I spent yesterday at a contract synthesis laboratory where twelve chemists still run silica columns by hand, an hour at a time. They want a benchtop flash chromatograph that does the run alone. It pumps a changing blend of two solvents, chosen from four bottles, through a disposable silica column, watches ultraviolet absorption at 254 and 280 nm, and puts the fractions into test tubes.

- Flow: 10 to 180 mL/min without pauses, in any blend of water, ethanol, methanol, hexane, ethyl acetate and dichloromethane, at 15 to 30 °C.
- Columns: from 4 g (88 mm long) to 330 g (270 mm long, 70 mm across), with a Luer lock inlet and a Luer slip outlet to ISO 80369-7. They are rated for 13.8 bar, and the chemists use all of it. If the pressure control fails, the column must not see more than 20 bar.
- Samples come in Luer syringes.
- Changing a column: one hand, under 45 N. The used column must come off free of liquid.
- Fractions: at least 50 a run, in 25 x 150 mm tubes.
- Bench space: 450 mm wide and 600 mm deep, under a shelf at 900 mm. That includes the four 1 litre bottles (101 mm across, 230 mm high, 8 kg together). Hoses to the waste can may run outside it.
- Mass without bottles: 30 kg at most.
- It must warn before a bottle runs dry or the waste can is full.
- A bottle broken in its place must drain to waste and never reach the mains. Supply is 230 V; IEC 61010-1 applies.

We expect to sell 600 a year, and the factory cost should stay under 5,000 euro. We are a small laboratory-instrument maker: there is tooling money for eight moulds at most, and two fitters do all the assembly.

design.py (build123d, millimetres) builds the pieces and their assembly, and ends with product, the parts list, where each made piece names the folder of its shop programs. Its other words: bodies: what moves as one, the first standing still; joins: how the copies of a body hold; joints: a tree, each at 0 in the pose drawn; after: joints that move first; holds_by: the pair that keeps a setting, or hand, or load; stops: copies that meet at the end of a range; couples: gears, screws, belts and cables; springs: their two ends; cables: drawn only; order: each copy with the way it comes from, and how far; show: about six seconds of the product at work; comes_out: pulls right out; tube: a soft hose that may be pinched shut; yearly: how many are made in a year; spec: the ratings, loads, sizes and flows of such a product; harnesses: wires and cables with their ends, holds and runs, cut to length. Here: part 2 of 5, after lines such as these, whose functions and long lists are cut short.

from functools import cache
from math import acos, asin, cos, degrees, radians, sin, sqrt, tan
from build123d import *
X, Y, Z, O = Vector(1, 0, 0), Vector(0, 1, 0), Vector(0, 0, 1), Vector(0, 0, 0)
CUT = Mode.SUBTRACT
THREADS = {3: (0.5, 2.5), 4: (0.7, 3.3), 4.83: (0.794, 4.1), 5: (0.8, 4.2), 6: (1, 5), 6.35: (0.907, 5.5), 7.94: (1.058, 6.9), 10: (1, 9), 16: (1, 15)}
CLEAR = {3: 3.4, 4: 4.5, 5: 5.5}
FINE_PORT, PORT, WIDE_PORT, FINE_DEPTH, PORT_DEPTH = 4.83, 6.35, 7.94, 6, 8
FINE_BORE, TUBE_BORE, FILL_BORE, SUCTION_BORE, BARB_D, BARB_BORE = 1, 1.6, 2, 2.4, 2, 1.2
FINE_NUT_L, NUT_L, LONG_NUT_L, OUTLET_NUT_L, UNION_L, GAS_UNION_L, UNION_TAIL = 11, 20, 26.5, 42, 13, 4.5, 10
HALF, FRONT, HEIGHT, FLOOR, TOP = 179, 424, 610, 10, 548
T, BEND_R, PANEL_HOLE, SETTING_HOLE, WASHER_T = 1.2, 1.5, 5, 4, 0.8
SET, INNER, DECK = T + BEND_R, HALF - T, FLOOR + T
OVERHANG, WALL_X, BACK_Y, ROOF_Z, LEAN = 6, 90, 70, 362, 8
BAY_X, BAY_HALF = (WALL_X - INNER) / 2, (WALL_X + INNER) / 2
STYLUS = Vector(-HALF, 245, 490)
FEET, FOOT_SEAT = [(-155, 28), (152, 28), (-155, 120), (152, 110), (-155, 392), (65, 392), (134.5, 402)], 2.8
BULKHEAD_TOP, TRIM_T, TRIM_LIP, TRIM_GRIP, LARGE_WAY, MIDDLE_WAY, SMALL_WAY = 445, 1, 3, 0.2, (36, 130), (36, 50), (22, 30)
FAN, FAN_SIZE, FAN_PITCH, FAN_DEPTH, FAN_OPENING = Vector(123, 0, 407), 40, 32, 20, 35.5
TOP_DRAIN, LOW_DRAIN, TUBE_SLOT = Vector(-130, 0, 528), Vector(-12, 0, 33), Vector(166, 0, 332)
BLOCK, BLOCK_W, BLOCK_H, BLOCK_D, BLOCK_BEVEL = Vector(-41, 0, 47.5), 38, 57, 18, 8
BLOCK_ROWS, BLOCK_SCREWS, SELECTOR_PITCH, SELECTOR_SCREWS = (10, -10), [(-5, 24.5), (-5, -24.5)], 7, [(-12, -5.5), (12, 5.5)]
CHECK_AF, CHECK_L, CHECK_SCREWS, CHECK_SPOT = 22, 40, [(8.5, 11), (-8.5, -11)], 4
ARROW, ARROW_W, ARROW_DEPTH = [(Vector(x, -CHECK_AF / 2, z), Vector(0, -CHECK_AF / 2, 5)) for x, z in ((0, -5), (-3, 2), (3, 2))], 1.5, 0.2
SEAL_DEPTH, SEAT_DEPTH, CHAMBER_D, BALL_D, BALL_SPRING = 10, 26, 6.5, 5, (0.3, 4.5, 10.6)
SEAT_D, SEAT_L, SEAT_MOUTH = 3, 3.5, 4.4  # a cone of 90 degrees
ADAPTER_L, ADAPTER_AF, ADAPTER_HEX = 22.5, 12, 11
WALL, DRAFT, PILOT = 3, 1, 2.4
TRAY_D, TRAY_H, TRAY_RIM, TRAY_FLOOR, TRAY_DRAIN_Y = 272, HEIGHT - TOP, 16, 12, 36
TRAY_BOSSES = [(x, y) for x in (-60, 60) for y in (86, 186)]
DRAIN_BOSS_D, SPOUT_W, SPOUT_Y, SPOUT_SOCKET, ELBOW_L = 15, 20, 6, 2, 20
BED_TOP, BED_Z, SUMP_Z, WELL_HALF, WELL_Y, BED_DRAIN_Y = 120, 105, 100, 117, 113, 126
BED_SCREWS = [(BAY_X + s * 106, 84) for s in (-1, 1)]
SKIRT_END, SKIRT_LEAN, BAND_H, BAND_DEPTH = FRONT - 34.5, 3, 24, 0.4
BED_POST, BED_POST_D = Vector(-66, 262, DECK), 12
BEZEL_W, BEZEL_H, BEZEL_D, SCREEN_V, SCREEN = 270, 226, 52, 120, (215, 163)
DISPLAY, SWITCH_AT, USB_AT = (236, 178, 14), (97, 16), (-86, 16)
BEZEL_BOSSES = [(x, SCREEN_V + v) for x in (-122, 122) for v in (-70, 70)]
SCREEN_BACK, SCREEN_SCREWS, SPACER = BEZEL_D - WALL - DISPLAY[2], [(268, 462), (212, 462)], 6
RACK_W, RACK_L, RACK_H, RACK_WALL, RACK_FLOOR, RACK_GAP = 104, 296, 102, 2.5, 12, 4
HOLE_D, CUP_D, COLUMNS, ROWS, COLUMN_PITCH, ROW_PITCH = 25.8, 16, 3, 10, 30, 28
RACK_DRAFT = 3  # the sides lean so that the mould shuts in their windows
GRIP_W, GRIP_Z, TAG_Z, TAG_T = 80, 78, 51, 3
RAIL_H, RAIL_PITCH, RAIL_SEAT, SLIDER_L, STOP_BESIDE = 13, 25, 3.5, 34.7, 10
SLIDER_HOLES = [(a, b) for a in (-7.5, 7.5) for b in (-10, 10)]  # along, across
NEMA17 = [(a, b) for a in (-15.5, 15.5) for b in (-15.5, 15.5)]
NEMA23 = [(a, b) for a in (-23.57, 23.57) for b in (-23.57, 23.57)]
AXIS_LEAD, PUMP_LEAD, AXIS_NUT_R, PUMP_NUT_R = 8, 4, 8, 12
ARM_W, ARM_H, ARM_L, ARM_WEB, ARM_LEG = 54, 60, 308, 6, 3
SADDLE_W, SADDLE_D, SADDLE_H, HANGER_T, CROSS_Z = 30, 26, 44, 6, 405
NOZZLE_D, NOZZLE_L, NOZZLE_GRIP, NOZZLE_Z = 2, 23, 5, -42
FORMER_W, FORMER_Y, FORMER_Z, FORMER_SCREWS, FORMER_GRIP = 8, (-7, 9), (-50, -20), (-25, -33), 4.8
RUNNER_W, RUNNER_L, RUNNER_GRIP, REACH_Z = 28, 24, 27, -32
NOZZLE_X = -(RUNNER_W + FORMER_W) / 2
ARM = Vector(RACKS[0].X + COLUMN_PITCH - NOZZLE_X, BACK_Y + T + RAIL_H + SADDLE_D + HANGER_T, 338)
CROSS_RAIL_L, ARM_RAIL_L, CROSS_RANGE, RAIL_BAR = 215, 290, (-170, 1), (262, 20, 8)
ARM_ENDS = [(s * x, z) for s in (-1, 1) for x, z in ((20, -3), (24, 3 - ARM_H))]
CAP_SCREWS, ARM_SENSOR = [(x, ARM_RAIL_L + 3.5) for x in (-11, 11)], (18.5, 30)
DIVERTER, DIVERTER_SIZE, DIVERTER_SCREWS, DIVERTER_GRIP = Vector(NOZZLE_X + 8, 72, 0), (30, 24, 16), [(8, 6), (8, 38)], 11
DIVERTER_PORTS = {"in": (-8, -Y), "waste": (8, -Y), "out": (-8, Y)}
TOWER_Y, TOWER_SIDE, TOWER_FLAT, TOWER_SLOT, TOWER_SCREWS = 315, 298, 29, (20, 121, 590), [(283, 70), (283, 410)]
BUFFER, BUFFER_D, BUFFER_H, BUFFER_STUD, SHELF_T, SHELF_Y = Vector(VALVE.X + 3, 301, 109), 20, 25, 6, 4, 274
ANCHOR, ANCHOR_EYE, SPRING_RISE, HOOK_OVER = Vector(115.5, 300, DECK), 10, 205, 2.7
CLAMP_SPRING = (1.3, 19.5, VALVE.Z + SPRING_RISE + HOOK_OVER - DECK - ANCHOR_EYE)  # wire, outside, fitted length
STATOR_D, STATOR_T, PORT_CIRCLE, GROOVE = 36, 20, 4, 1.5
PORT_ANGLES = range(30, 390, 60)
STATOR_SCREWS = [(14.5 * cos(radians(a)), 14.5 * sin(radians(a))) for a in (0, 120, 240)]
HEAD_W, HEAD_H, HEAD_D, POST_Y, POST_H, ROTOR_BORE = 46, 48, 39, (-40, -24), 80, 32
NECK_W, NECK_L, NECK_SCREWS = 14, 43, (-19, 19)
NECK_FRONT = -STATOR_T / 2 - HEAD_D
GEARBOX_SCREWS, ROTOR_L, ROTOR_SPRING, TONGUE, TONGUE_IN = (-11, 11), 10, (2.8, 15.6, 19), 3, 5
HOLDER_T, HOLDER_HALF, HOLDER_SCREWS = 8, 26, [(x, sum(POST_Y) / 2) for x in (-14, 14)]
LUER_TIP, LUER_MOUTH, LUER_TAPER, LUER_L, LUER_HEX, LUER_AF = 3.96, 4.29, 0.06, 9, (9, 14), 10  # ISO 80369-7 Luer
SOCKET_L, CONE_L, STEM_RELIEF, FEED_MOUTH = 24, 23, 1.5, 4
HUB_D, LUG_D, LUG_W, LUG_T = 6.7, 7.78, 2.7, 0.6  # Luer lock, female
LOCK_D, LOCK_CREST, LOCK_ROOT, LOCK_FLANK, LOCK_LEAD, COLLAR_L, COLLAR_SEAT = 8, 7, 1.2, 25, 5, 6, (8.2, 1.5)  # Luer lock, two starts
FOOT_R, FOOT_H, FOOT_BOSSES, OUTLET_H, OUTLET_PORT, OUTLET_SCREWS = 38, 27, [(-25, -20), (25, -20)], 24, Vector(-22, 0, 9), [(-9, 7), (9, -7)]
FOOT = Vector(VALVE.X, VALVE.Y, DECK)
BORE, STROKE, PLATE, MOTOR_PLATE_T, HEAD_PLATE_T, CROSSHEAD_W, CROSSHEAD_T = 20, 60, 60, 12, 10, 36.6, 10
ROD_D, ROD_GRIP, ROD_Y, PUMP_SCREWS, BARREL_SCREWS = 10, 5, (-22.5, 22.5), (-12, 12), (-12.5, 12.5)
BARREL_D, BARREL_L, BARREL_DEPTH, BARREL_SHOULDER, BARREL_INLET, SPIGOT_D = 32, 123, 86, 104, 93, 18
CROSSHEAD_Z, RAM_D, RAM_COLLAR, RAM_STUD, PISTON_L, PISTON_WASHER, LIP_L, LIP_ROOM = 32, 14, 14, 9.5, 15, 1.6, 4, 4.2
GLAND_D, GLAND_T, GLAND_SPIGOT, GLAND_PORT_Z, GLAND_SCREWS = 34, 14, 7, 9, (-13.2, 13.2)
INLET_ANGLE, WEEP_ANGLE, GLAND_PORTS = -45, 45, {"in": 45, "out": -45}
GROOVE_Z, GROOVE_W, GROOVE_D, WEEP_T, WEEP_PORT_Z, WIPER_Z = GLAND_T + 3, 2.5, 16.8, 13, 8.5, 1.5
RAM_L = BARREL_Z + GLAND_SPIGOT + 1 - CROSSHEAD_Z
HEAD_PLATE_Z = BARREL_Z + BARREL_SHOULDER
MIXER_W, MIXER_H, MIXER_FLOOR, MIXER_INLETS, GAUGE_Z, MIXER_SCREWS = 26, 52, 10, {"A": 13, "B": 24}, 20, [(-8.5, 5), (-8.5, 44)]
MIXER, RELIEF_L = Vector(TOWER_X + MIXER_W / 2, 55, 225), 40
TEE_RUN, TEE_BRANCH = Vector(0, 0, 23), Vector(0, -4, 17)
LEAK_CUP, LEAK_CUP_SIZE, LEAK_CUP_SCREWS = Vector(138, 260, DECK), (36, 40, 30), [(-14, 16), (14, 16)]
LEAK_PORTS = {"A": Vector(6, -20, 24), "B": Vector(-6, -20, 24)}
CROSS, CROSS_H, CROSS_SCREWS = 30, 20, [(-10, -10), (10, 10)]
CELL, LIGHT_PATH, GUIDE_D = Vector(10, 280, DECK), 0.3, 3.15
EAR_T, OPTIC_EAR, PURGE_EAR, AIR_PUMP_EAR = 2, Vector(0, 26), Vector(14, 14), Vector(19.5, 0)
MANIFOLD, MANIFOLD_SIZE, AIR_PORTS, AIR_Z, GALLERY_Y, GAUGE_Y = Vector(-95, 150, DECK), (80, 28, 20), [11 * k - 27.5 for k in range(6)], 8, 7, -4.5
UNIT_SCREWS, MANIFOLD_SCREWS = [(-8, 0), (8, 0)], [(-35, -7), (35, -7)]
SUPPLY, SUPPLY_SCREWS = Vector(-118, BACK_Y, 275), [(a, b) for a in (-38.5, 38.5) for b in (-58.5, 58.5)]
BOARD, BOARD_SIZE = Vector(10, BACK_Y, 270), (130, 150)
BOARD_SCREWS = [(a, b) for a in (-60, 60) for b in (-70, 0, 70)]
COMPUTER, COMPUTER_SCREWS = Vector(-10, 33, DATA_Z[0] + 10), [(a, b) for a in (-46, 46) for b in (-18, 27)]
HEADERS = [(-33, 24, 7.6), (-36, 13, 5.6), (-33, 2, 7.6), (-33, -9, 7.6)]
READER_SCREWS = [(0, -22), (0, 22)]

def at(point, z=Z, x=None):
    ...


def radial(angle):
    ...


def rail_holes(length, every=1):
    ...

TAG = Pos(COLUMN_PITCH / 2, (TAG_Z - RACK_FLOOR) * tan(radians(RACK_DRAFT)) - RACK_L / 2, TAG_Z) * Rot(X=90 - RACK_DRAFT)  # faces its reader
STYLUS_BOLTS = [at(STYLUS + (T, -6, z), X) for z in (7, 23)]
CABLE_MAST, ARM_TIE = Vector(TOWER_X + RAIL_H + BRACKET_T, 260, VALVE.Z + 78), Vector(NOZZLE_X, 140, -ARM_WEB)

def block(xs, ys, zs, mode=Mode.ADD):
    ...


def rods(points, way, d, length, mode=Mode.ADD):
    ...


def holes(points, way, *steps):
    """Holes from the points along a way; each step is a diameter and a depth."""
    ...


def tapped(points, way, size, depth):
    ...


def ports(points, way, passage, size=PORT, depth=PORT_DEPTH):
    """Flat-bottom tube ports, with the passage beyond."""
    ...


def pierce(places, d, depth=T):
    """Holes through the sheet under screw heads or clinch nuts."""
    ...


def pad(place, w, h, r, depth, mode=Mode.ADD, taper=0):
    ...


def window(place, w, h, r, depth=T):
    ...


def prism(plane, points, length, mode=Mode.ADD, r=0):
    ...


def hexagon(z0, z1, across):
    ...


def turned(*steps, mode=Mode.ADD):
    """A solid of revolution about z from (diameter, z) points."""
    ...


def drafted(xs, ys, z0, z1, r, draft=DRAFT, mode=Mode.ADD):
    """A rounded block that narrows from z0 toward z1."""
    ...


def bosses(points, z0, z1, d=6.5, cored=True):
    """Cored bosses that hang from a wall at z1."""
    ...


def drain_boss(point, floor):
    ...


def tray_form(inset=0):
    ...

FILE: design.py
def make_bottle_tray():
    with BuildPart() as tray:
        add(tray_form())
        add(tray_form(WALL), mode=CUT)
        for x in range(-100, 101, 100):  # ribs that pass the bottles' weight to the deck
            drafted((x - 1.1, x + 1.1), (30, TRAY_D - 40), TRAY_FLOOR - WALL, 0, 0.8)
        bosses(TRAY_BOSSES, 0, TRAY_FLOOR - WALL)
        drain_boss((TOP_DRAIN.X, TRAY_DRAIN_Y), TRAY_FLOOR)
    return tray.part


def make_drain_spout():
    reach, rise = TRAY_DRAIN_Y - SPOUT_Y, TOP + SPOUT_SOCKET - TOP_DRAIN.Z
    with BuildPart() as spout:
        pad(Pos(0, (SPOUT_W / 2 - reach) / 2, -SPOUT_W / 2), SPOUT_W, reach + SPOUT_W / 2, 1, rise + SPOUT_W / 2)
        holes([Z * rise], -Z, (DRAIN_BOSS_D + 0.2, SPOUT_SOCKET), (8, rise + 3))
        holes([Y * -reach], Y, (10, 9.5), (THREADS[10][1], reach))
    return spout.part


def bed_form(inset=0):
    half, well = BAY_HALF - 1 - inset, WELL_HALF + inset
    lead = (BED_TOP - BED_Z) * tan(radians(2))
    with BuildPart() as form:
        drafted((-half, half), (BACK_Y + T + inset, FRONT - inset), DECK, BED_TOP - inset, 6.5 - inset)
        drafted((-well, well), (WELL_Y - lead - inset, FRONT + 20), BED_TOP, BED_Z - inset, 4 + inset, 2, CUT)
        fillet([e for e in form.edges().group_by(Axis.Z)[-1] if abs(e.center().X) < well + 1 and e.center().Y > BACK_Y + 20], 2 if inset == 0 else 0.8)
        inner, outer, rear, front = 12 - inset, 96 + inset, WELL_Y + 3 - inset, FRONT - 16 + inset
        with BuildSketch(Plane.XY.offset(BED_Z - inset)) as sump:
            Polygon((-outer, rear), (outer, rear), (outer, front), (inner, front), (inner, WELL_Y + 25 + inset), (-inner, WELL_Y + 25 + inset),
                    (-inner, front), (-outer, front), align=None)
            fillet(sump.vertices(), 5)
        extrude(amount=SUMP_Z - BED_Z, taper=5, mode=CUT)
        if not inset:  # the sunk band for the name plate
            face = Pos(0, FRONT - (BED_Z - DECK) * tan(radians(DRAFT)), BED_Z) * Rot(X=DRAFT)
            pad(face * at(Y * -BAND_DEPTH, Y), 2 * WELL_HALF - 6, 2 * BAND_H, 6, 2, CUT)
    return form.part


def make_rack_bed():
    under = BED_TOP - WALL
    skirt_top = SKIRT_END - (under - DECK) * tan(radians(SKIRT_LEAN))
    with BuildPart() as bed:
        add(bed_form())
        add(bed_form(WALL), mode=CUT)
        for s in (-1, 1):  # the skirt stays only round the front
            prism(Plane.YZ.offset(s * (WELL_HALF + 8)), [(0, DECK), (SKIRT_END, DECK), (skirt_top, under), (0, under)], s * 20, CUT)
        block((-HALF, HALF), (0, BACK_Y + 20), (0, under), CUT)
        for x in (-RACK_W - RACK_GAP, 0, RACK_W + RACK_GAP):
            drafted((x - 1.3, x + 1.3), (WELL_Y + 32, FRONT - 24), BED_Z, BED_Z + 6, 1, 3)
        drain_boss((LOW_DRAIN.X - BAY_X, BED_DRAIN_Y), SUMP_Z)
        holes([(LOW_DRAIN.X - BAY_X, BED_DRAIN_Y, SUMP_Z - TRAY_FLOOR)], Z, (10, TRAY_FLOOR - WALL))
        holes([(x - BAY_X, y, BED_TOP) for x, y in BED_SCREWS], -Z, (5.5, WALL))
    return bed.part


def make_bed_post():  # carries the middle of the bed
    height = SUMP_Z - WALL - DECK
    with BuildPart() as post:
        turned((BED_POST_D - 1, 0), (BED_POST_D, 0.5), (BED_POST_D, height - 1), (BED_POST_D - 2, height))
        tapped([O], Z, 3, 6)
    return post.part


def bezel_form(inset=0):
    with BuildPart() as form:
        drafted((inset - BEZEL_W / 2, BEZEL_W / 2 - inset), (inset, BEZEL_H - inset), 0, BEZEL_D - inset, 7 - inset)
        fillet(form.edges().group_by(Axis.Z)[-1], 4 - inset)
    return form.part


def make_bezel():
    with BuildPart() as bezel:
        add(bezel_form())
        add(bezel_form(WALL), mode=CUT)
        pad(at((0, SCREEN_V, BEZEL_D), -Z), SCREEN[0] + 3, SCREEN[1] + 3, 3, WALL, CUT, 25)
        window(Pos(*SWITCH_AT, BEZEL_D), 19.2, 13, 0.3, WALL)
        window(Pos(*USB_AT, BEZEL_D), 15, 8, 0.5, WALL)
        bosses(BEZEL_BOSSES, SCREEN_BACK, BEZEL_D - WALL)
    return bezel.part


def foot_form(inset=0):
    r, rear = FOOT_R - inset, TOWER_Y + 0.5 + inset - FOOT.Y
    with BuildPart() as form:
        with BuildSketch():
            with BuildLine():
                Polyline((-r, 0), (-r, rear), (r, rear), (r, 0))
                ThreePointArc((r, 0), (0, r), (-r, 0))
            make_face()
        extrude(amount=FOOT_H - inset, taper=3)
        fillet(form.edges().group_by(Axis.Z)[-1], 4 - inset)
    return form.part


def make_column_foot():
    with BuildPart() as foot:
        add(foot_form())
        add(foot_form(RACK_WALL), mode=CUT)
        holes([(0, 0, FOOT_H)], -Z, (14, RACK_WALL))
        prism(Plane.YZ.offset(-FOOT_R), [(-6, 0), (6, 0), (4.5, 14), (-4.5, 14)], 6, CUT)  # way in for the outlet's nut
        bosses(FOOT_BOSSES, 0, FOOT_H - RACK_WALL)
    return foot.part


def rack_form(inset=0):
    with BuildPart() as form:
        drafted((inset - RACK_W / 2, RACK_W / 2 - inset), (inset - RACK_L / 2, RACK_L / 2 - inset), RACK_FLOOR, RACK_H - inset, 8.5 - inset, RACK_DRAFT)
    return form.part


def rack_moulding():
    face = RACK_L / 2 - (GRIP_Z - RACK_FLOOR) * tan(radians(RACK_DRAFT))
    with BuildPart() as rack:
        add(rack_form())
        pad(at((0, face - 1, GRIP_Z), Y), GRIP_W, 3.4, 1, 14, taper=DRAFT)
        add(rack_form(RACK_WALL), mode=CUT)
        for s in (-1, 1):  # open sides
            prism(Plane.YZ.offset(-RACK_W), [(s * 10, 0), (s * 130, 0), (s * 124, RACK_H - 22), (s * 16, RACK_H - 22)], 2 * RACK_W, CUT, 5)
        pad(at((0, face + 1, GRIP_Z + 7), -Y), GRIP_W, 8, 2, 5, CUT, 2)
        pad(Pos(0, face, GRIP_Z) * Rot(X=RACK_DRAFT) * at(Z * -33, -Y), GRIP_W, 46, 2, 0.4, CUT, 10)  # label recess
        with Locations((0, 0, RACK_H)), GridLocations(COLUMN_PITCH, ROW_PITCH, COLUMNS, ROWS):
            Cone(HOLE_D / 2, HOLE_D / 2 + 0.5, RACK_WALL, align=(Align.CENTER, Align.CENTER, Align.MAX), mode=CUT)
    return rack.part


def make_rack():
    with BuildPart() as rack:
        add(rack_moulding())
        pierce([TAG], CLEAR[4], RACK_WALL)
    return rack.part


def floor_form(inset=0):
    with BuildPart() as form:
        drafted((inset - RACK_W / 2, RACK_W / 2 - inset), (inset - RACK_L / 2, RACK_L / 2 - inset), 0, RACK_FLOOR - inset, 8.5 - inset)
    return form.part


def make_rack_floor():
    with BuildPart() as floor:
        add(floor_form())
        add(floor_form(RACK_WALL), mode=CUT)
        x, y = RACK_W / 2 - RACK_WALL - 1.1, RACK_L / 2 - RACK_WALL - 1.1
        for s in (-1, 1):  # tongues that locate the rack for welding
            drafted((s * x - 0.9, s * x + 0.9), (-9, 9), RACK_FLOOR, RACK_FLOOR + 3, 0.6, 3)
            drafted((-9, 9), (s * y - 0.9, s * y + 0.9), RACK_FLOOR, RACK_FLOOR + 3, 0.6, 3)
        with Locations((0, 0, RACK_FLOOR)), GridLocations(COLUMN_PITCH, ROW_PITCH, COLUMNS, ROWS):
            Hole(CUP_D / 2, RACK_WALL)
    return floor.part


# Solvent inlet and check valves
def make_inlet_block():
    w, side = BLOCK_W / 2, BLOCK_D - BLOCK_BEVEL
    with BuildPart() as body:
        prism(Plane.XZ.offset(-BLOCK_H / 2), [(-w, 0), (w, 0), (w, side), (w - BLOCK_BEVEL, BLOCK_D), (BLOCK_BEVEL - w, BLOCK_D), (-w, side)], BLOCK_H)
        ports([(0, row, BLOCK_D) for row in BLOCK_ROWS], -Z, (2.5, BLOCK_D), WIDE_PORT)
        for s in (-1, 1):  # each inlet ends beside its outlet, under the selector valve
            ports([(s * (w - BLOCK_BEVEL / 2), row, BLOCK_D - BLOCK_BEVEL / 2) for row in BLOCK_ROWS], (-s, 0, -1), (2, 11.5))
            holes([(s * SELECTOR_PITCH, row, 0) for row in BLOCK_ROWS], Z, (2.5, 6.5))
        tapped([(a, row - b, 0) for row in BLOCK_ROWS for a, b in SELECTOR_SCREWS], Z, 3, 7)
        holes([(*p, BLOCK_D) for p in BLOCK_SCREWS], -Z, (6, 1), (CLEAR[3], BLOCK_D))
    return body.part


def adapter_port(z, way):
    holes([(0, 0, z)], way, (10, SEAL_DEPTH - 1.7), (THREADS[10][1], SEAL_DEPTH))


def ball_seat(z, passage):
    adapter_port(z, -Z)
    holes([(0, 0, z)], -Z, (CHAMBER_D, SEAT_DEPTH), (SEAT_D + 1, passage))


def make_ball_seat():  # pressed in, then coined with its ball
    d, cone = CHAMBER_D + 0.08, (SEAT_MOUTH - SEAT_D) / 2
    with BuildPart() as seat:
        turned((d - 0.6, 0), (d, 0.6), (d, SEAT_L))
        turned((SEAT_D, SEAT_L - cone), (SEAT_MOUTH, SEAT_L), mode=CUT)
        holes([Z * SEAT_L], -Z, (SEAT_D, SEAT_L))
    return seat.part


def make_check_body():
    end = CHECK_L / 2
    with BuildPart() as body:
        hexagon(-end, end, CHECK_AF)
        turned((CHECK_AF - 0.4, -end), (CHECK_AF + 4, 2.2 - end), (CHECK_AF + 4, end - 2.2), (CHECK_AF - 0.4, end), mode=Mode.INTERSECT)
        ball_seat(end, CHECK_L - SEAL_DEPTH)
        adapter_port(-end, Z)
        holes([(x, -CHECK_AF / 2, z) for x, z in CHECK_SCREWS], Y, (6, CHECK_AF / 2 - CHECK_SPOT), (CLEAR[3], CHECK_AF))
        for a, b in ARROW:  # the way of the flow
            pad(at((a + b) / 2, Y, b - a), (b - a).length + ARROW_W, ARROW_W, ARROW_W, ARROW_DEPTH, CUT)
    return body.part


def make_adapter():
    with BuildPart() as adapter:
        turned((8.5, 0), (8.5, 1.5), (10, 2.25), (10, ADAPTER_L - ADAPTER_HEX))
        hexagon(ADAPTER_L - ADAPTER_HEX, ADAPTER_L, ADAPTER_AF)
        ports([(0, 0, ADAPTER_L)], -Z, (2.5, ADAPTER_L), WIDE_PORT)
    return adapter.part


def coil(wire, outside, length):  # a spring is drawn as its envelope
    with BuildPart() as spring:
        rods([O], Z, outside, length)
        holes([O], Z, (outside - 2 * wire, length))
    return spring.part


def make_ball_spring():
    return coil(*BALL_SPRING)


# Pump
def pump_plate(thickness, outer_face, way):
    pad(Pos(O), PLATE, PLATE, 2, thickness)
    holes([(0, y, outer_face) for y in ROD_Y], way, (9.5, thickness - ROD_GRIP), (CLEAR[5], thickness))
    tapped([(-PLATE / 2, y, thickness / 2) for y in PUMP_SCREWS], X, 4, 8)


def make_motor_plate():
    with BuildPart() as plate:
        pump_plate(MOTOR_PLATE_T, 0, Z)
        holes([O], Z, (38.2, 2), (12, MOTOR_PLATE_T))  # NEMA 23
        holes([(*p, 0) for p in NEMA23], Z, (4, MOTOR_PLATE_T))
    return plate.part


def make_head_plate():
    with BuildPart() as plate:
        pump_plate(HEAD_PLATE_T, HEAD_PLATE_T, -Z)
        holes([O], Z, (SPIGOT_D + 0.5, HEAD_PLATE_T))
        holes([(0, y, 0) for y in BARREL_SCREWS], Z, (CLEAR[3], HEAD_PLATE_T))
    return plate.part


def make_tie_rod():
    length = HEAD_PLATE_Z - MOTOR_PLATE_T
    with BuildPart() as rod:
        turned((ROD_D - 1, 0), (ROD_D, 0.5), (ROD_D, length - 0.5), (ROD_D - 1, length))
        tapped([O], Z, 5, 12)
        tapped([Z * length], -Z, 5, 12)
    return rod.part


def make_crosshead():
    with BuildPart() as head:
        pad(Pos(O), CROSSHEAD_W, PLATE + 2, 4, CROSSHEAD_T)
        holes([(0, y, 0) for y in ROD_Y], Z, (ROD_D + 0.3, CROSSHEAD_T))
        holes([O], Z, (16, CROSSHEAD_T))
        holes([(s * PUMP_NUT_R, 0, 0) for s in (-1, 1)], Z, (3, CROSSHEAD_T))
    return head.part


def make_ram():
    with BuildPart() as ram:
        turned((14.6, 0), (16, 0.7), (16, CROSSHEAD_T - 2), (14.6, CROSSHEAD_T - 2), (14.6, CROSSHEAD_T), (18, CROSSHEAD_T), (18, RAM_COLLAR), (RAM_D, RAM_COLLAR),
               (RAM_D, RAM_L - 1.5), (RAM_D - 1, RAM_L), (4.7, RAM_L), (4.7, RAM_L + 1.5), (6, RAM_L + 1.5), (6, RAM_L + RAM_STUD - 0.6), (4.8, RAM_L + RAM_STUD))
        holes([O], Z, (11, STROKE + 4))
    return ram.part


def make_piston():
    d = BORE - 0.1
    with BuildPart() as piston:
        turned((RAM_D - 0.6, 0), (RAM_D, 0.5), (RAM_D, LIP_ROOM), (d, LIP_ROOM), (d, PISTON_L - 0.5), (d - 1, PISTON_L))
        tapped([O], Z, 6, RAM_STUD)
    return piston.part


def make_gland():  # shuts the barrel round the ram; all the flow passes through it
    d, top = BORE - 0.05, GLAND_T + GLAND_SPIGOT
    with BuildPart() as gland:
        turned((GLAND_D, 0), (GLAND_D, GLAND_T), (d, GLAND_T), (d, GROOVE_Z), (GROOVE_D, GROOVE_Z), (GROOVE_D, GROOVE_Z + GROOVE_W), (d, GROOVE_Z + GROOVE_W), (d, top - 0.5), (d - 0.6, top))
        turned((BORE + 0.6, 0), (BORE, 0.6), (BORE, LIP_ROOM), (RAM_D + 1.5, LIP_ROOM), (RAM_D + 1.5, top), mode=CUT)
        for a in GLAND_PORTS.values():
            ports([radial(a) * GLAND_D / 2 + Z * GLAND_PORT_Z], -radial(a), (2, 10))
        holes([(0, y, 0) for y in GLAND_SCREWS], Z, (CLEAR[3], GLAND_T))
    return gland.part


def make_weep_plate():  # backs the ram's seal; what passes that is wiped off and led to the leak cup
    with BuildPart() as plate:
        turned((GLAND_D, 0), (GLAND_D, WEEP_T))
        turned((RAM_D + 1, 0), (RAM_D + 0.3, 0.5), (RAM_D + 0.3, WEEP_T), mode=CUT)
        for d, z in ((RAM_D + 3.5, WIPER_Z), (RAM_D + 2, WEEP_PORT_Z - GROOVE_W / 2)):
            turned((d, z), (d, z + GROOVE_W), mode=CUT)
        ports([radial(WEEP_ANGLE) * GLAND_D / 2 + Z * WEEP_PORT_Z], -radial(WEEP_ANGLE), (2, 10))
        holes([(0, y, 0) for y in GLAND_SCREWS], Z, (CLEAR[3], WEEP_T))
    return plate.part


def make_barrel():
    with BuildPart() as barrel:
        turned((BARREL_D - 1, 0), (BARREL_D, 0.5), (BARREL_D, BARREL_SHOULDER - 0.5), (BARREL_D - 1, BARREL_SHOULDER), (SPIGOT_D, BARREL_SHOULDER),
               (SPIGOT_D, BARREL_L - 0.5), (SPIGOT_D - 1, BARREL_L))
        turned((BORE + 1.2, 0), (BORE, 1.8), (BORE, BARREL_DEPTH - 0.6), (BORE - 0.5, BARREL_DEPTH - 0.6), (BORE - 0.5, BARREL_DEPTH), mode=CUT)
        ball_seat(BARREL_L, BARREL_L - BARREL_DEPTH)
        ports([radial(INLET_ANGLE) * BARREL_D / 2 + Z * BARREL_INLET], -radial(INLET_ANGLE), (2.5, BARREL_D / 2))
        tapped([(0, y, BARREL_SHOULDER) for y in BARREL_SCREWS], -Z, 3, 7)
        tapped([(0, y, 0) for y in GLAND_SCREWS], Z, 3, 9)
    return barrel.part


def make_mixer():
    side = MIXER_W / 2
    with BuildPart() as mixer:
        pad(Pos(O), MIXER_W, MIXER_W, 2, MIXER_H)
        adapter_port(MIXER_H, -Z)
        holes([Z * MIXER_H], -Z, (CHAMBER_D, MIXER_H - MIXER_FLOOR))
        ports([(side, 0, z) for z in MIXER_INLETS.values()], -X, (TUBE_BORE, side - 2))
        ports([(0, -side, GAUGE_Z)], Y, (TUBE_BORE, side - 2))
        ports([O], Z, (TUBE_BORE, MIXER_FLOOR))
        holes([(-side, *p) for p in MIXER_SCREWS], X, (CLEAR[3], MIXER_W))
    return mixer.part


def make_leak_cup():  # stands beside a vapour sensor, which stops the pumps
    width, length, height = LEAK_CUP_SIZE
    with BuildPart() as cup:
        pad(Pos(O), width, length, 2, height)
        holes([(0, 4, height)], -Z, (26, height - 4))
        ports(list(LEAK_PORTS.values()), Y, (2.5, 14))
        holes([(*p, height) for p in LEAK_CUP_SCREWS], -Z, (CLEAR[3], height))
    return cup.part


# Detector and air
def make_flow_cell():
    with BuildPart() as cell:
        pad(Pos(O), CROSS, CROSS, 2, CROSS_H)
        for way, passage in ((X, (3.2, CROSS - PORT_DEPTH)), (-X, (3.2, PORT_DEPTH)), (Y, (2.9, CROSS - PORT_DEPTH)), (-Y, (2.9, PORT_DEPTH))):
            ports([way * CROSS / 2 + Z * CROSS_H / 2], -way, passage)
        holes([(*p, 0) for p in CROSS_SCREWS], Z, (CLEAR[3], CROSS_H))
    return cell.part


def make_cell_spacer():  # both light guides bear on it, and the flow passes between them through its slot
    with BuildPart() as spacer:
        pad(Pos(O), CROSS - 2 * PORT_DEPTH - 0.4, 2.8, 0.5, LIGHT_PATH)
        window(Pos(O), 10, 1.4, 0.7)
    return spacer.part


def make_air_manifold():
    length, depth, height = MANIFOLD_SIZE
    with BuildPart() as bar:
        pad(Pos(O), length, depth, 2, height)
        for s in (-1, 1):
            holes([(s * length / 2, GALLERY_Y, AIR_Z)], X * -s, (5, 6), (THREADS[5][1], length / 2 + 1.5))
        mouths = [(x, -depth / 2, AIR_Z) for x in AIR_PORTS]
        holes(mouths, Y, (5, 6), (THREADS[5][1], 13), (THREADS[3][1], depth / 2 + GALLERY_Y))
        holes(mouths[:5], Y, (3, 17.5))
        holes([(x, GAUGE_Y, height) for x in AIR_PORTS[:5]], -Z, (5, 6), (THREADS[5][1], 8), (2.5, height - AIR_Z))
        tapped([(*p, 0) for p in MANIFOLD_SCREWS], Z, 3, 6)
    return bar.part


# Injection valve and column mounts
def make_neck():
    with BuildPart() as neck:
        pad(Pos(O), NECK_W, HEAD_H, 1, NECK_L)
        holes([O], Z, (9, NECK_L))
        for z, way in ((0, Z), (NECK_L, -Z)):
            tapped([(0, y, z) for y in NECK_SCREWS], way, 4, 10.5)
    return neck.part


def make_valve_head():
    front, half = -STATOR_T / 2, HEAD_H / 2
    with BuildPart() as head:
        block((-HEAD_W / 2, HEAD_W / 2), (NECK_FRONT, front), (-half, half))
        block((-HEAD_W / 2, HEAD_W / 2), POST_Y, (half, POST_H))
        holes([Y * front], -Y, (16.5, ROTOR_BORE), (10, HEAD_D))
        holes([(0, front, z) for z in NECK_SCREWS], -Y, (7.5, HEAD_D - 4), (CLEAR[4], HEAD_D))
        tapped([(a, front, -b) for a, b in STATOR_SCREWS], -Y, 3, 11)
        tapped([(*p, POST_H) for p in HOLDER_SCREWS], -Z, 4, 9.5)
    return head.part


def make_cartridge_holder():
    with BuildPart() as holder:
        prism(Plane.XY, [(-HOLDER_HALF, POST_Y[0]), (HOLDER_HALF, POST_Y[0]), (HOLDER_HALF, 6), (44, 6), (44, HOLDER_HALF), (-HOLDER_HALF, HOLDER_HALF)], HOLDER_T, r=4.5)
        holes([O], Z, (40, HOLDER_T))  # guards a sample cartridge of up to 65 g
        holes([(*p, HOLDER_T) for p in HOLDER_SCREWS], -Z, (7.5, 4), (CLEAR[4], HOLDER_T))
    return holder.part


def make_stator():
    with BuildPart() as stator:
        Cylinder(STATOR_D / 2, STATOR_T)
        for a in PORT_ANGLES:
            ports([radial(a) * STATOR_D / 2], -radial(a), (1.8, STATOR_D / 2 - PORT_CIRCLE + 0.5))
        holes([radial(a) * PORT_CIRCLE - Z * STATOR_T / 2 for a in PORT_ANGLES], Z, (GROOVE, STATOR_T / 2))
        holes([(*p, STATOR_T / 2) for p in STATOR_SCREWS], -Z, (CLEAR[3], STATOR_T))
    return stator.part


def rotor_grooves():
    """One groove joins opposite ports, two join neighbours. The pump goes through the sample to the column, straight to it, or to waste."""
    return [(radial(a) * PORT_CIRCLE, radial(-a) * PORT_CIRCLE) for a in PORT_ANGLES[:3]]


def make_rotor():
    with BuildPart() as rotor:
        turned((16.3, 0), (16.3, ROTOR_L - 1.5), (11.5, ROTOR_L - 1.5), (11.5, ROTOR_L))
        for a, b in rotor_grooves():
            pad(at((a + b) / 2 + Z * ROTOR_L, -Z), GROOVE, (a - b).length + GROOVE, GROOVE, 1.2, CUT)
        block((-10, 10), (-TONGUE / 2 - 0.05, TONGUE / 2 + 0.05), (0, TONGUE_IN + 0.5), CUT)
    return rotor.part


def make_valve_shaft():  # z = 0 is the collar's thrust face
    tail, tip, journal = -NECK_L - 3, 2 + ROTOR_SPRING[2] + TONGUE_IN, 7.86  # the bush closes to 7.92 as it is pressed in
    with BuildPart() as shaft:
        turned((journal - 0.8, tail), (journal, tail + 0.4), (journal, 0), (14, 0), (14, 2), (9.5, 2), (9.5, tip))
        for s in (-1, 1):
            block((-6, 6), (s * TONGUE / 2, s * 6), (tip - TONGUE_IN - 1, tip), CUT)
        block((-6, 6), (-TONGUE / 2 - 0.05, TONGUE / 2 + 0.05), (tail, tail + 6), CUT)
    return shaft.part


def luer_stem(length):
    """A 1/4-28 stem, which presses a PTFE washer on the port's floor, and its hexagon."""
    turned((5, 0.5), (5, 1.8), (PORT, 2.5), (PORT, LUER_HEX[0] - STEM_RELIEF), (5.2, LUER_HEX[0] - STEM_RELIEF), (5.2, LUER_HEX[0]))
    hexagon(*LUER_HEX, LUER_AF)
    holes([O], Z, (2, length))


def make_luer_socket():
    flank = degrees(asin(LUG_W / LUG_D) + acos(HUB_D / LUG_D))
    with BuildPart() as socket:
        rods([Z * LUER_HEX[1]], Z, HUB_D, SOCKET_L - LUER_HEX[1])
        with BuildSketch(Plane.XY.offset(SOCKET_L)):  # Luer lock lugs, whose flanks run into the hub
            Polygon(*[radial(a + b) * HUB_D / 2 / cos(radians(flank - abs(b))) for a in (0, 180) for b in (-flank, 0, flank)], align=None)
            Circle(LUG_D / 2, mode=Mode.INTERSECT)
        extrude(amount=-LUG_T)
        luer_stem(SOCKET_L - LUER_L + 1)
        turned((LUER_MOUTH - LUER_TAPER * LUER_L, SOCKET_L - LUER_L), (LUER_MOUTH, SOCKET_L), mode=CUT)  # Luer female
    return socket.part


def luer_male():
    spigot, root = COLLAR_SEAT[0] - 0.05, LUER_HEX[1] + 1
    turned((spigot, LUER_HEX[1]), (spigot, root), (LUER_TIP + LUER_TAPER * (CONE_L - root), root), (LUER_TIP, CONE_L))


def make_luer_cone():
    with BuildPart() as cone:
        luer_male()
        luer_stem(CONE_L)
    return cone.part


def make_feed_cone():  # ends the feed tube; it locks on the sample port, or on a cartridge that stands in that port
    with BuildPart() as cone:
        luer_male()
        hexagon(FEED_MOUTH, LUER_HEX[1], LUER_AF)
        ports([Z * FEED_MOUTH], Z, (2, CONE_L - FEED_MOUTH))
    return cone.part


def make_lock_collar():  # keeps a cone in its socket under pressure
    seat, depth = COLLAR_SEAT
    with BuildPart() as groove:
        with BuildLine():
            Helix(LOCK_LEAD, LOCK_LEAD, LOCK_D / 2)
        with BuildSketch(Plane.XZ), Locations((LOCK_D / 2 - 0.5, 0)):
            Trapezoid(LOCK_ROOT + 2 * tan(radians(LOCK_FLANK)), 1, 90 - LOCK_FLANK, rotation=-90)
        sweep(is_frenet=True)
    with BuildPart() as collar:
        turned((LUER_AF, 0), (LUER_AF, COLLAR_L - 0.3), (LUER_AF - 0.6, COLLAR_L))
        turned((seat, 0), (seat, depth), (LOCK_CREST, depth), (LOCK_CREST, COLLAR_L), mode=CUT)
        for place in (Pos(0, 0, k * LOCK_LEAD) * Rot(Z=start) for start in (90, 270) for k in (-1, 0, 1)):
            add(place * groove.part, mode=CUT)
    return collar.part

def make_outlet_block():
    with BuildPart() as outlet:
        pad(Pos((OUTLET_PORT.X + 14) / 2, 0), 14 - OUTLET_PORT.X, 28, 2, OUTLET_H)
        ports([Z * OUTLET_H], -Z, (2.5, OUTLET_H - 8))
        ports([OUTLET_PORT], X, (2.5, -OUTLET_PORT.X))
        tapped([(*p, 0) for p in OUTLET_SCREWS], Z, 3, 8)
    return outlet.part


def make_rotor_spring():
    return coil(*ROTOR_SPRING)


def make_clamp_spring():
    _, outside, length = CLAMP_SPRING
    with BuildPart() as spring:
        add(coil(*CLAMP_SPRING))
        pierce([at(Z * (length - HOOK_OVER), Y)], 4, outside)  # the upper hook lies over its stud
    return spring.part


# Collector
def make_arm():
    w, inside = ARM_W / 2, ARM_W / 2 - ARM_LEG
    half = [(w, 0), (w, -ARM_H), (w - 6, -ARM_H), (w - 6, 6 - ARM_H), (inside, 9 - ARM_H), (inside, -ARM_WEB)]
    with BuildPart() as arm:
        prism(Plane.XZ, half + [(-x, z) for x, z in reversed(half)], -ARM_L, r=0.5)
        tapped([(x, 0, z) for x, z in ARM_ENDS], Y, 3, 7)
        holes([(0, ARM_RAIL_L / 2 + y, 0) for y, _ in rail_holes(ARM_RAIL_L, 2)] + [(*ARM_SENSOR, 0)] + [DIVERTER + p for p in DIVERTER_SCREWS], -Z, (3, ARM_WEB))
        holes([(*p, 0) for p in CAP_SCREWS], -Z, (4, ARM_WEB))
        holes([(NOZZLE_X + 0.5, ARM_TIE.Y - 24, 0), (ARM_SENSOR[0] - 1, 56, 0)], -Z, (11, ARM_WEB))  # ways for the tube and the sensor's lead
        holes([ARM_TIE + (x, 0, ARM_WEB) for x in (-3.5, 3.5)], -Z, (CLEAR[3], ARM_WEB))
    return arm.part


def make_hanger():
    w, neck, rise = ARM_W / 2, SADDLE_W / 2, CROSS_Z - ARM.Z
    with BuildPart() as hanger:
        prism(Plane.XY, [(-w, -ARM_H - 1), (w, -ARM_H - 1), (w, 2), (neck, 2), (neck, rise + 22), (-neck, rise + 22), (-neck, 2), (-w, 2)], HANGER_T, r=4.2)
        holes([(0, REACH_Z, 0)], Z, (22.4, HANGER_T))  # NEMA 17
        holes([(a, REACH_Z + b, 0) for a, b in NEMA17], Z, (6, 3.5), (CLEAR[3], HANGER_T))
        holes([(*p, 0) for p in ARM_ENDS] + [(a, rise + b, 0) for a, b in SLIDER_HOLES], Z, (CLEAR[3], HANGER_T))
    return hanger.part


def make_saddle():
    with BuildPart() as saddle:
        Box(SADDLE_W, SADDLE_D, SADDLE_H)
        holes([X * SADDLE_W / 2], -X, (10.8, SADDLE_W))
        tapped([(SADDLE_W / 2, s * AXIS_NUT_R, 0) for s in (-1, 1)], -X, 3, 7.5)
        holes([(a, SADDLE_D / 2, b) for a, b in SLIDER_HOLES], -Y, (CLEAR[3], SADDLE_D))
    return saddle.part


def make_runner():
    top, end = -ARM_WEB - RAIL_H, RUNNER_L / 2
    with BuildPart() as runner:
        block((-RUNNER_W / 2, RUNNER_W / 2), (-end, end), (-ARM_H, top))
        holes([(0, -end, REACH_Z)], Y, (10.8, RUNNER_L))
        tapped([(0, -end, REACH_Z + s * AXIS_NUT_R) for s in (-1, 1)], Y, 3, 7.5)
        holes([(b, a, -ARM_H) for a, b in SLIDER_HOLES], Z, (6, ARM_H + top - RUNNER_GRIP))
        holes([(b, a, top) for a, b in SLIDER_HOLES], -Z, (CLEAR[3], RUNNER_GRIP + 2))
        tapped([(-RUNNER_W / 2, 0, z) for z in FORMER_SCREWS], X, 3, 6)
    return runner.part


def make_drop_former():
    side = FORMER_W / 2
    with BuildPart() as former:
        block((-side, side), FORMER_Y, FORMER_Z)
        ports([(0, FORMER_Y[1], NOZZLE_Z)], -Y, (1.2, FORMER_Y[1]), FINE_PORT, FINE_DEPTH)
        holes([Z * FORMER_Z[0]], Z, (NOZZLE_D, NOZZLE_GRIP), (1.2, NOZZLE_Z - FORMER_Z[0] + 0.4))
        holes([(-side, 0, z) for z in FORMER_SCREWS], X, (6, FORMER_W - FORMER_GRIP), (CLEAR[3], FORMER_W))
    return former.part


def make_nozzle():
    with BuildPart() as nozzle:
        rods([O], -Z, NOZZLE_D, NOZZLE_L)
        Hole(NOZZLE_D / 2 - 0.3)
    return nozzle.part


def make_stylus_holder():
    with BuildPart() as holder:
        pad(Pos(-7, 0, 0), 14, 24, 2, 30)
        holes([(-7, 5, 30)], -Z, (8.3, 27))
        tapped([p.position - STYLUS - X * T for p in STYLUS_BOLTS], -X, 3, 8)
    return holder.part


def make_stylus():
    with BuildPart() as stylus:
        turned((2, 0), (8, 10), (8, 104), (6, 105))
    return stylus.part


# Bought parts
def make_pan_screw(d, length):
    head, high = {2.9: (5.5, 2.4), 3: (5.6, 2.4), 4: (8, 3.1)}[d]
    with BuildPart() as screw:
        turned((d, -length), (d, 0), (head, 0), (head, high * 0.45), (head * 0.6, high))
        for a, b in ((d / 2, d / 9), (d / 9, d / 2)):
            block((-a, a), (-b, b), (high / 2, high), CUT)
    return screw.part


def make_cap_screw(d, length):
    head, key = {3: (5.5, 2.5), 4: (7, 3), 5: (8.5, 4)}[d]
    with BuildPart() as screw:
        turned((d, -length), (d, 0), (head, 0), (head, d))
        with BuildSketch(Plane.XY.offset(d)):
            RegularPolygon(key / 2, 6, major_radius=False)
        extrude(amount=-d / 2, mode=CUT)
    return screw.part


def make_button_screw():
    with BuildPart() as screw:
        turned((4, -8), (4, 0), (7.6, 0), (7.6, 0.4), (6, 1.5), (3.8, 2.2))
        with BuildSketch(Plane.XY.offset(2.2)):
            RegularPolygon(1.25, 6, major_radius=False)
        extrude(amount=-1.5, mode=CUT)
    return screw.part


def make_sleeve(bore, *steps):
    """Any bought part of revolution: nuts, studs, washers, bushes, sensors."""
    with BuildPart() as sleeve:
        turned(*steps)
        if bore:
            Hole(bore / 2)
    return sleeve.part


def make_hex_nut(height):
    with BuildPart() as nut:
        hexagon(0, height, 7)
        Hole(2)
    return nut.part


def make_tube_nut(thread, length, head, bore=TUBE_BORE):  # nut, ferrule and tube end are drawn as one
    ferrule = THREADS[thread][1] - 0.5
    return make_sleeve(bore, (ferrule, 0), (ferrule, 2.5), (thread, 2.5), (thread, length - 10), (head, length - 9.5), (head, length - 0.8), (head - 1.6, length))


def make_gas_plug():
    with BuildPart() as plug:
        turned((5, 0), (5, 2.5), (PORT, 2.5), (PORT, 9))
        hexagon(9, 12, 10)
    return plug.part


def make_lip_seal():  # drawn as fitted, without the spring that spreads its lips
    with BuildPart() as seal:
        rods([O], Z, BORE + 0.04, LIP_L)
        Hole(RAM_D / 2 - 0.02)
        with BuildSketch(Plane.XY.offset(LIP_L)):
            Circle(BORE / 2 - 0.7)
            Circle(RAM_D / 2 + 0.7, mode=CUT)
        extrude(amount=-2.5, mode=CUT)
    return seal.part


def make_mixing_element():
    d, pairs = CHAMBER_D - 0.2, 5
    with BuildPart() as element:
        block((-0.8, 0.8), (-0.8, 0.8), (2, pairs * d - 2))  # the spine ends clear of both ports
        for k in range(pairs):  # crossed blades, each pair a quarter turn from the last
            with Locations([Rot(Z=90 * k + a) * Pos(0, d / 2 + 0.2, (k + 0.5) * d) * Rot(Y=35) for a in (0, 180)]):
                Box(1.4 * d, d, 0.6)
        rods([O], Z, d, pairs * d, Mode.INTERSECT)
        add(Pos(0, 0, pairs * d) * make_sleeve(d - 1, (CHAMBER_D + 0.08, -3), (CHAMBER_D + 0.08, 0)))  # pressed in by this ring
    return element.part


def make_relief_valve():  # its poppet and spring are left undrawn
    with BuildPart() as valve:
        turned((5, 0), (5, 2.5), (PORT, 2.5), (PORT, 9))
        hexagon(9, RELIEF_L, 13)
        holes([Z * RELIEF_L], -Z, (PORT, PORT_DEPTH), (TUBE_BORE, 20))
        holes([O], Z, (TUBE_BORE, 12))
    return valve.part


def make_waste_tee():
    with BuildPart() as tee:
        turned((5, 0), (5, 2.5), (PORT, 2.5), (PORT, 9))
        block((-6, 6), (TEE_BRANCH.Y - PORT_DEPTH, 6), (9, TEE_RUN.Z + PORT_DEPTH))
        holes([TEE_RUN + Z * PORT_DEPTH], -Z, (PORT, PORT_DEPTH), (2, TEE_RUN.Z + PORT_DEPTH))
        holes([TEE_BRANCH - Y * PORT_DEPTH], Y, (PORT, PORT_DEPTH), (TUBE_BORE, PORT_DEPTH - TEE_BRANCH.Y))
    return tee.part


def make_spring_anchor():
    with BuildPart() as anchor:
        turned((4, -6), (4, ANCHOR_EYE + 2.5))
        hexagon(0, 3, 7)
        holes([(-2, 0, ANCHOR_EYE)], X, (2, 4))
    return anchor.part


def make_buffer():
    with BuildPart() as buffer:
        turned((5, -BUFFER_STUD), (5, 0), (BUFFER_D, 0), (BUFFER_D, BUFFER_H))
    return buffer.part


def make_union(length, barbed=True):
    with BuildPart() as union:
        turned((10, -UNION_TAIL), (10, length - 0.6), (8.8, length))
        hexagon(0, 3.5, 12)
        if barbed:
            rods([Z * -UNION_TAIL], -Z, BARB_D, 8)  # over the barbs
        else:
            holes([Z * -UNION_TAIL], Z, (PORT, PORT_DEPTH))
        holes([Z * length], -Z, (PORT, PORT_DEPTH), (BARB_BORE if barbed else TUBE_BORE, length + 18))
    return union.part


def make_rubber_foot():
    with BuildPart() as foot:
        turned((17, 0), (20, FLOOR))
        holes([O], Z, (9, FLOOR - FOOT_SEAT), (4.3, FLOOR))
    return foot.part


def make_window_trim(w, h):
    with BuildPart() as trim:
        pad(Pos(0, 0, -TRIM_T), w + 2 * TRIM_LIP, h + 2 * TRIM_LIP, 8 + TRIM_LIP, T + 2 * TRIM_T)
        block((-w, w), (-h, h), (TRIM_GRIP, T - TRIM_GRIP), CUT)
        pad(Pos(O), w, h, 8, T)
        window(Pos(O), w - 2 * TRIM_T, h - 2 * TRIM_T, 8 - TRIM_T, T + TRIM_T)
        block((-0.5, 0.5), (0, h), (-TRIM_T, T + TRIM_T), CUT)  # the strip's ends meet here
    return trim.part


def make_edge_trim():
    with BuildPart() as trim:
        block((-128, 128), (-TRIM_T, T + TRIM_T), (-TRIM_LIP, TRIM_T))
        block((-128, 128), (TRIM_GRIP, T - TRIM_GRIP), (-TRIM_LIP, 0), CUT)
    return trim.part


def make_rail(length):
    with BuildPart() as rail:
        block((-length / 2, length / 2), (-6, 6), (0, 8))
        holes([(*p, 8) for p in rail_holes(length)], -Z, (6, 8 - RAIL_SEAT), (3.5, 8))
    return rail.part


def make_slider():
    with BuildPart() as slider:
        block((-SLIDER_L / 2, SLIDER_L / 2), (-13.5, 13.5), (3, RAIL_H))
        block((-20, 20), (-6.05, 6.05), (0, 8.05), CUT)
        holes([(*p, RAIL_H) for p in SLIDER_HOLES], -Z, (3, 3.5))
    return slider.part


def make_axis_motor():
    with BuildPart() as motor:
        block((-21.15, 21.15), (-21.15, 21.15), (-34, 0))
        chamfer(motor.edges().filter_by(Axis.Z), 4)
        rods([O], Z, 22, 2)
        holes([Z * 2], -Z, (8.1, 12))
        holes([(*p, 0) for p in NEMA17], -Z, (3, 4.5))
    return motor.part


def make_pump_motor():
    with BuildPart() as motor:
        pad(at(O, -Z), 56.4, 56.4, 4, 56)
        with Locations([(a * 1.1, b * 1.1, -35) for a, b in NEMA23]):
            Box(14, 14, 60, mode=CUT)
        rods([O], Z, 38.1, 1.6)
        holes([Z * 1.6], -Z, (10.1, 11.6))
        holes([(*p, 0) for p in NEMA23], -Z, (5, 5))
    return motor.part


def make_lead_nut(d, barrel, flange, circle, zs):
    low, high, top = zs
    with BuildPart() as nut:
        turned((barrel, low), (barrel, top))
        turned((flange, 0), (flange, high))
        Hole(d / 2 + 0.05)
        holes([(s * circle, 0, 0) for s in (-1, 1)], Z, (3.5, high))
    return nut.part


def make_valve_motor():
    with BuildPart() as motor:
        turned((28, -28), (28, 0), (12, 0), (12, 2))
        pad(at(Z * -28, -Z), 28, 28, 3, 42)
        holes([Z * 2], -Z, (6.1, 12))
        holes([(x, 0, 0) for x in GEARBOX_SCREWS], -Z, (3, 6))
    return motor.part


def make_valve_motor_shaft():
    with BuildPart() as shaft:
        turned((6, -9.9), (6, 13.5))
        for s in (-1, 1):
            block((-4, 4), (s * TONGUE / 2, s * 4), (7, 14), CUT)
    return shaft.part


def make_home_sensor():
    with BuildPart() as sensor:
        block((-12, 12), (-4, 4), (0, 11))
        holes([Z * 11], -Z, (6, 6), (3.2, 11))
    return sensor.part


def make_selector():
    with BuildPart() as valve:
        pad(Pos(O), 30.5, 18, 2, 8)
        rods([Z * 8], Z, 17.5, 32)
        holes([(*p, 0) for p in SELECTOR_SCREWS], Z, (3.2, 8))
        pad(Pos(-SELECTOR_PITCH / 2, 0, 0), SELECTOR_PITCH + 2.5, 2.5, 2, 2, CUT)  # the way that is open at rest
    return valve.part


def ears(reach):
    """A foot that is screwed down from above."""
    pad(at(O, Z, reach), 2 * reach.length + 8, 8, 4, EAR_T)
    holes([reach, -reach], Z, (CLEAR[3], EAR_T))


def make_purge_valve():
    with BuildPart() as valve:
        turned((CROSS, 0), (CROSS, CROSS_H), (26, CROSS_H), (26, 48))
        for way in (X, -Y):
            holes([way * CROSS / 2 + Z * CROSS_H / 2], -way, (PORT, PORT_DEPTH), (TUBE_BORE, 12))
        ears(PURGE_EAR)
    return valve.part


def make_diverter():
    width, length, height = DIVERTER_SIZE
    with BuildPart() as valve:
        pad(Pos(O), width, length, 1, height)
        block((-1, width / 2 - 1), (0, 46), (0, height))
        for x, way in DIVERTER_PORTS.values():
            holes([way * length / 2 + (x, 0, height / 2)], -way, (PORT, PORT_DEPTH), (TUBE_BORE, 10))
        holes([(-9, -2, height / 2)], X, (2, 18))  # the way that is open at rest
        holes([(*p, height) for p in DIVERTER_SCREWS], -Z, (6, height - DIVERTER_GRIP), (CLEAR[3], height))
    return valve.part


def make_optic(depth, height):
    """Lamp or spectrometer, with a light-tight socket for a guide."""
    with BuildPart() as case:
        pad(Pos(O), 44, depth, 2, height)
        holes([(22, 0, CROSS_H / 2)], -X, (10, 4.3))
        ears(OPTIC_EAR)
    return case.part


def make_air_pump():
    with BuildPart() as pump:
        pad(Pos(O), 30, 30, 3, 44)
        rods([(0, 15, 16)], Y, 27, 42)
        rods([(x, -15, 36) for x in (-7, 7)], -Y, BARB_D, 8)
        ears(AIR_PUMP_EAR)
    return pump.part


def make_vapour_sensor():
    with BuildPart() as sensor:
        pad(Pos(O), 26, 32, 2, 9)
        rods([(0, 4, 9)], Z, 17, 12)
        holes([(*p, 0) for p in UNIT_SCREWS], Z, (3, 5.6))
    return sensor.part


def make_tag_reader():
    with BuildPart() as reader:
        pad(Pos(O), 54, 66, 4, 8)
        holes([(*p, 0) for p in READER_SCREWS], Z, (3, 5.6))
    return reader.part


def make_fan_frame():
    with BuildPart() as frame:
        for z in (0, FAN_DEPTH - 3):
            pad(Pos(0, 0, z), FAN_SIZE, FAN_SIZE, 3.5, 3)
        rods([O], Z, FAN_SIZE - 0.2, FAN_DEPTH)
        holes([O], Z, (FAN_SIZE - 2, FAN_DEPTH))
        rods([O], Z, 20, 2.5)
        with Locations((0, 0, 1.25)), PolarLocations(14, 4, 45):
            Box(11, 2.5, 2.5)
        rods([O], Z, 3, 14)
        with GridLocations(FAN_PITCH, FAN_PITCH, 2, 2):
            Hole(CLEAR[3] / 2)
    return frame.part


def make_fan_rotor():
    with BuildPart() as rotor:
        turned((21, 3), (21, FAN_DEPTH - 1.5), (19, FAN_DEPTH - 0.5))
        with Locations((0, 0, 11)), PolarLocations(13.2, 5):
            Box(8.6, 17, 0.9, rotation=(50, 0, 0))
        holes([O], Z, (3.1, 14.1))
    return rotor.part


def make_mains_inlet():
    with BuildPart() as inlet:
        prism(Plane.XY, [(15, -21), (15, 21), (0, 31), (-15, 21), (-15, -21), (0, -31)], 3, r=4)
        pad(at(O, -Z), 27, 39.5, 2.2, 24)
        prism(Plane.XY.offset(3), [(-12.3, -2), (-12.3, -13.6), (-7.3, -18.6), (7.3, -18.6), (12.3, -13.6), (12.3, -2)], -16.5, CUT)  # IEC C14
        for x, y in ((-7, -8.3), (7, -8.3), (0, -12.3)):
            block((x - 1, x + 1), (y - 2, y + 2), (-14, 1))
            block((x - 0.4, x + 0.4), (y - 2.4, y + 2.4), (-32, -24))
        block((-12, 12), (3, 17), (-12, 3), CUT)
        holes([(0, y, 0) for y in (-25, 25)], Z, (CLEAR[3], 3))
    return inlet.part


def make_fuse_drawer():
    with BuildPart() as drawer:
        block((-12, 12), (3, 17), (-12, 4))
        block((-4, 4), (3, 5.5), (2, 4), CUT)
    return drawer.part


def make_detector_socket():
    with BuildPart() as socket:
        turned((14, -14), (14, 0), (18, 0), (18, 1.5), (13, 3))
        holes([Z * 3], -Z, (10, 1))
        holes([(x, y, 2) for x in (-2.4, 0, 2.4) for y in (-2.2, 0, 2.2) if x or y >= 0], -Z, (1.1, 6))  # mini-DIN 8
    return socket.part


def make_supply():
    with BuildPart() as supply:
        block((-48.5, 48.5), (-62.5, 79.5), (0, 30))
        block((-48.5, 48.5), (-79.5, -62.5), (0, 5))
        holes([(*p, 0) for p in SUPPLY_SCREWS], Z, (3, 2))  # a screw may go no deeper
    return supply.part


def make_supply_terminals():
    with BuildPart() as strip:
        block((-46, 26), (-79.5, -66), (5, 17))
    return strip.part


def make_controller():
    with BuildPart() as board:
        pad(Pos(O), *BOARD_SIZE, 2, 1.6)
        holes([(*p, 0) for p in BOARD_SCREWS], Z, (3.2, 1.6))
    return board.part


def make_computer():
    with BuildPart() as computer:
        pad(Pos(O), 100, 62, 2, 1.6)
        block((-22, 22), (-8, 26), (1.6, 14))
        for x, y, z in HEADERS:
            block((x - 7.5, x + 7.5), (y - 2.3, y + 2.3), (1.6, z))
        holes([(*p, 0) for p in COMPUTER_SCREWS], Z, (3.2, 1.6))
    return computer.part
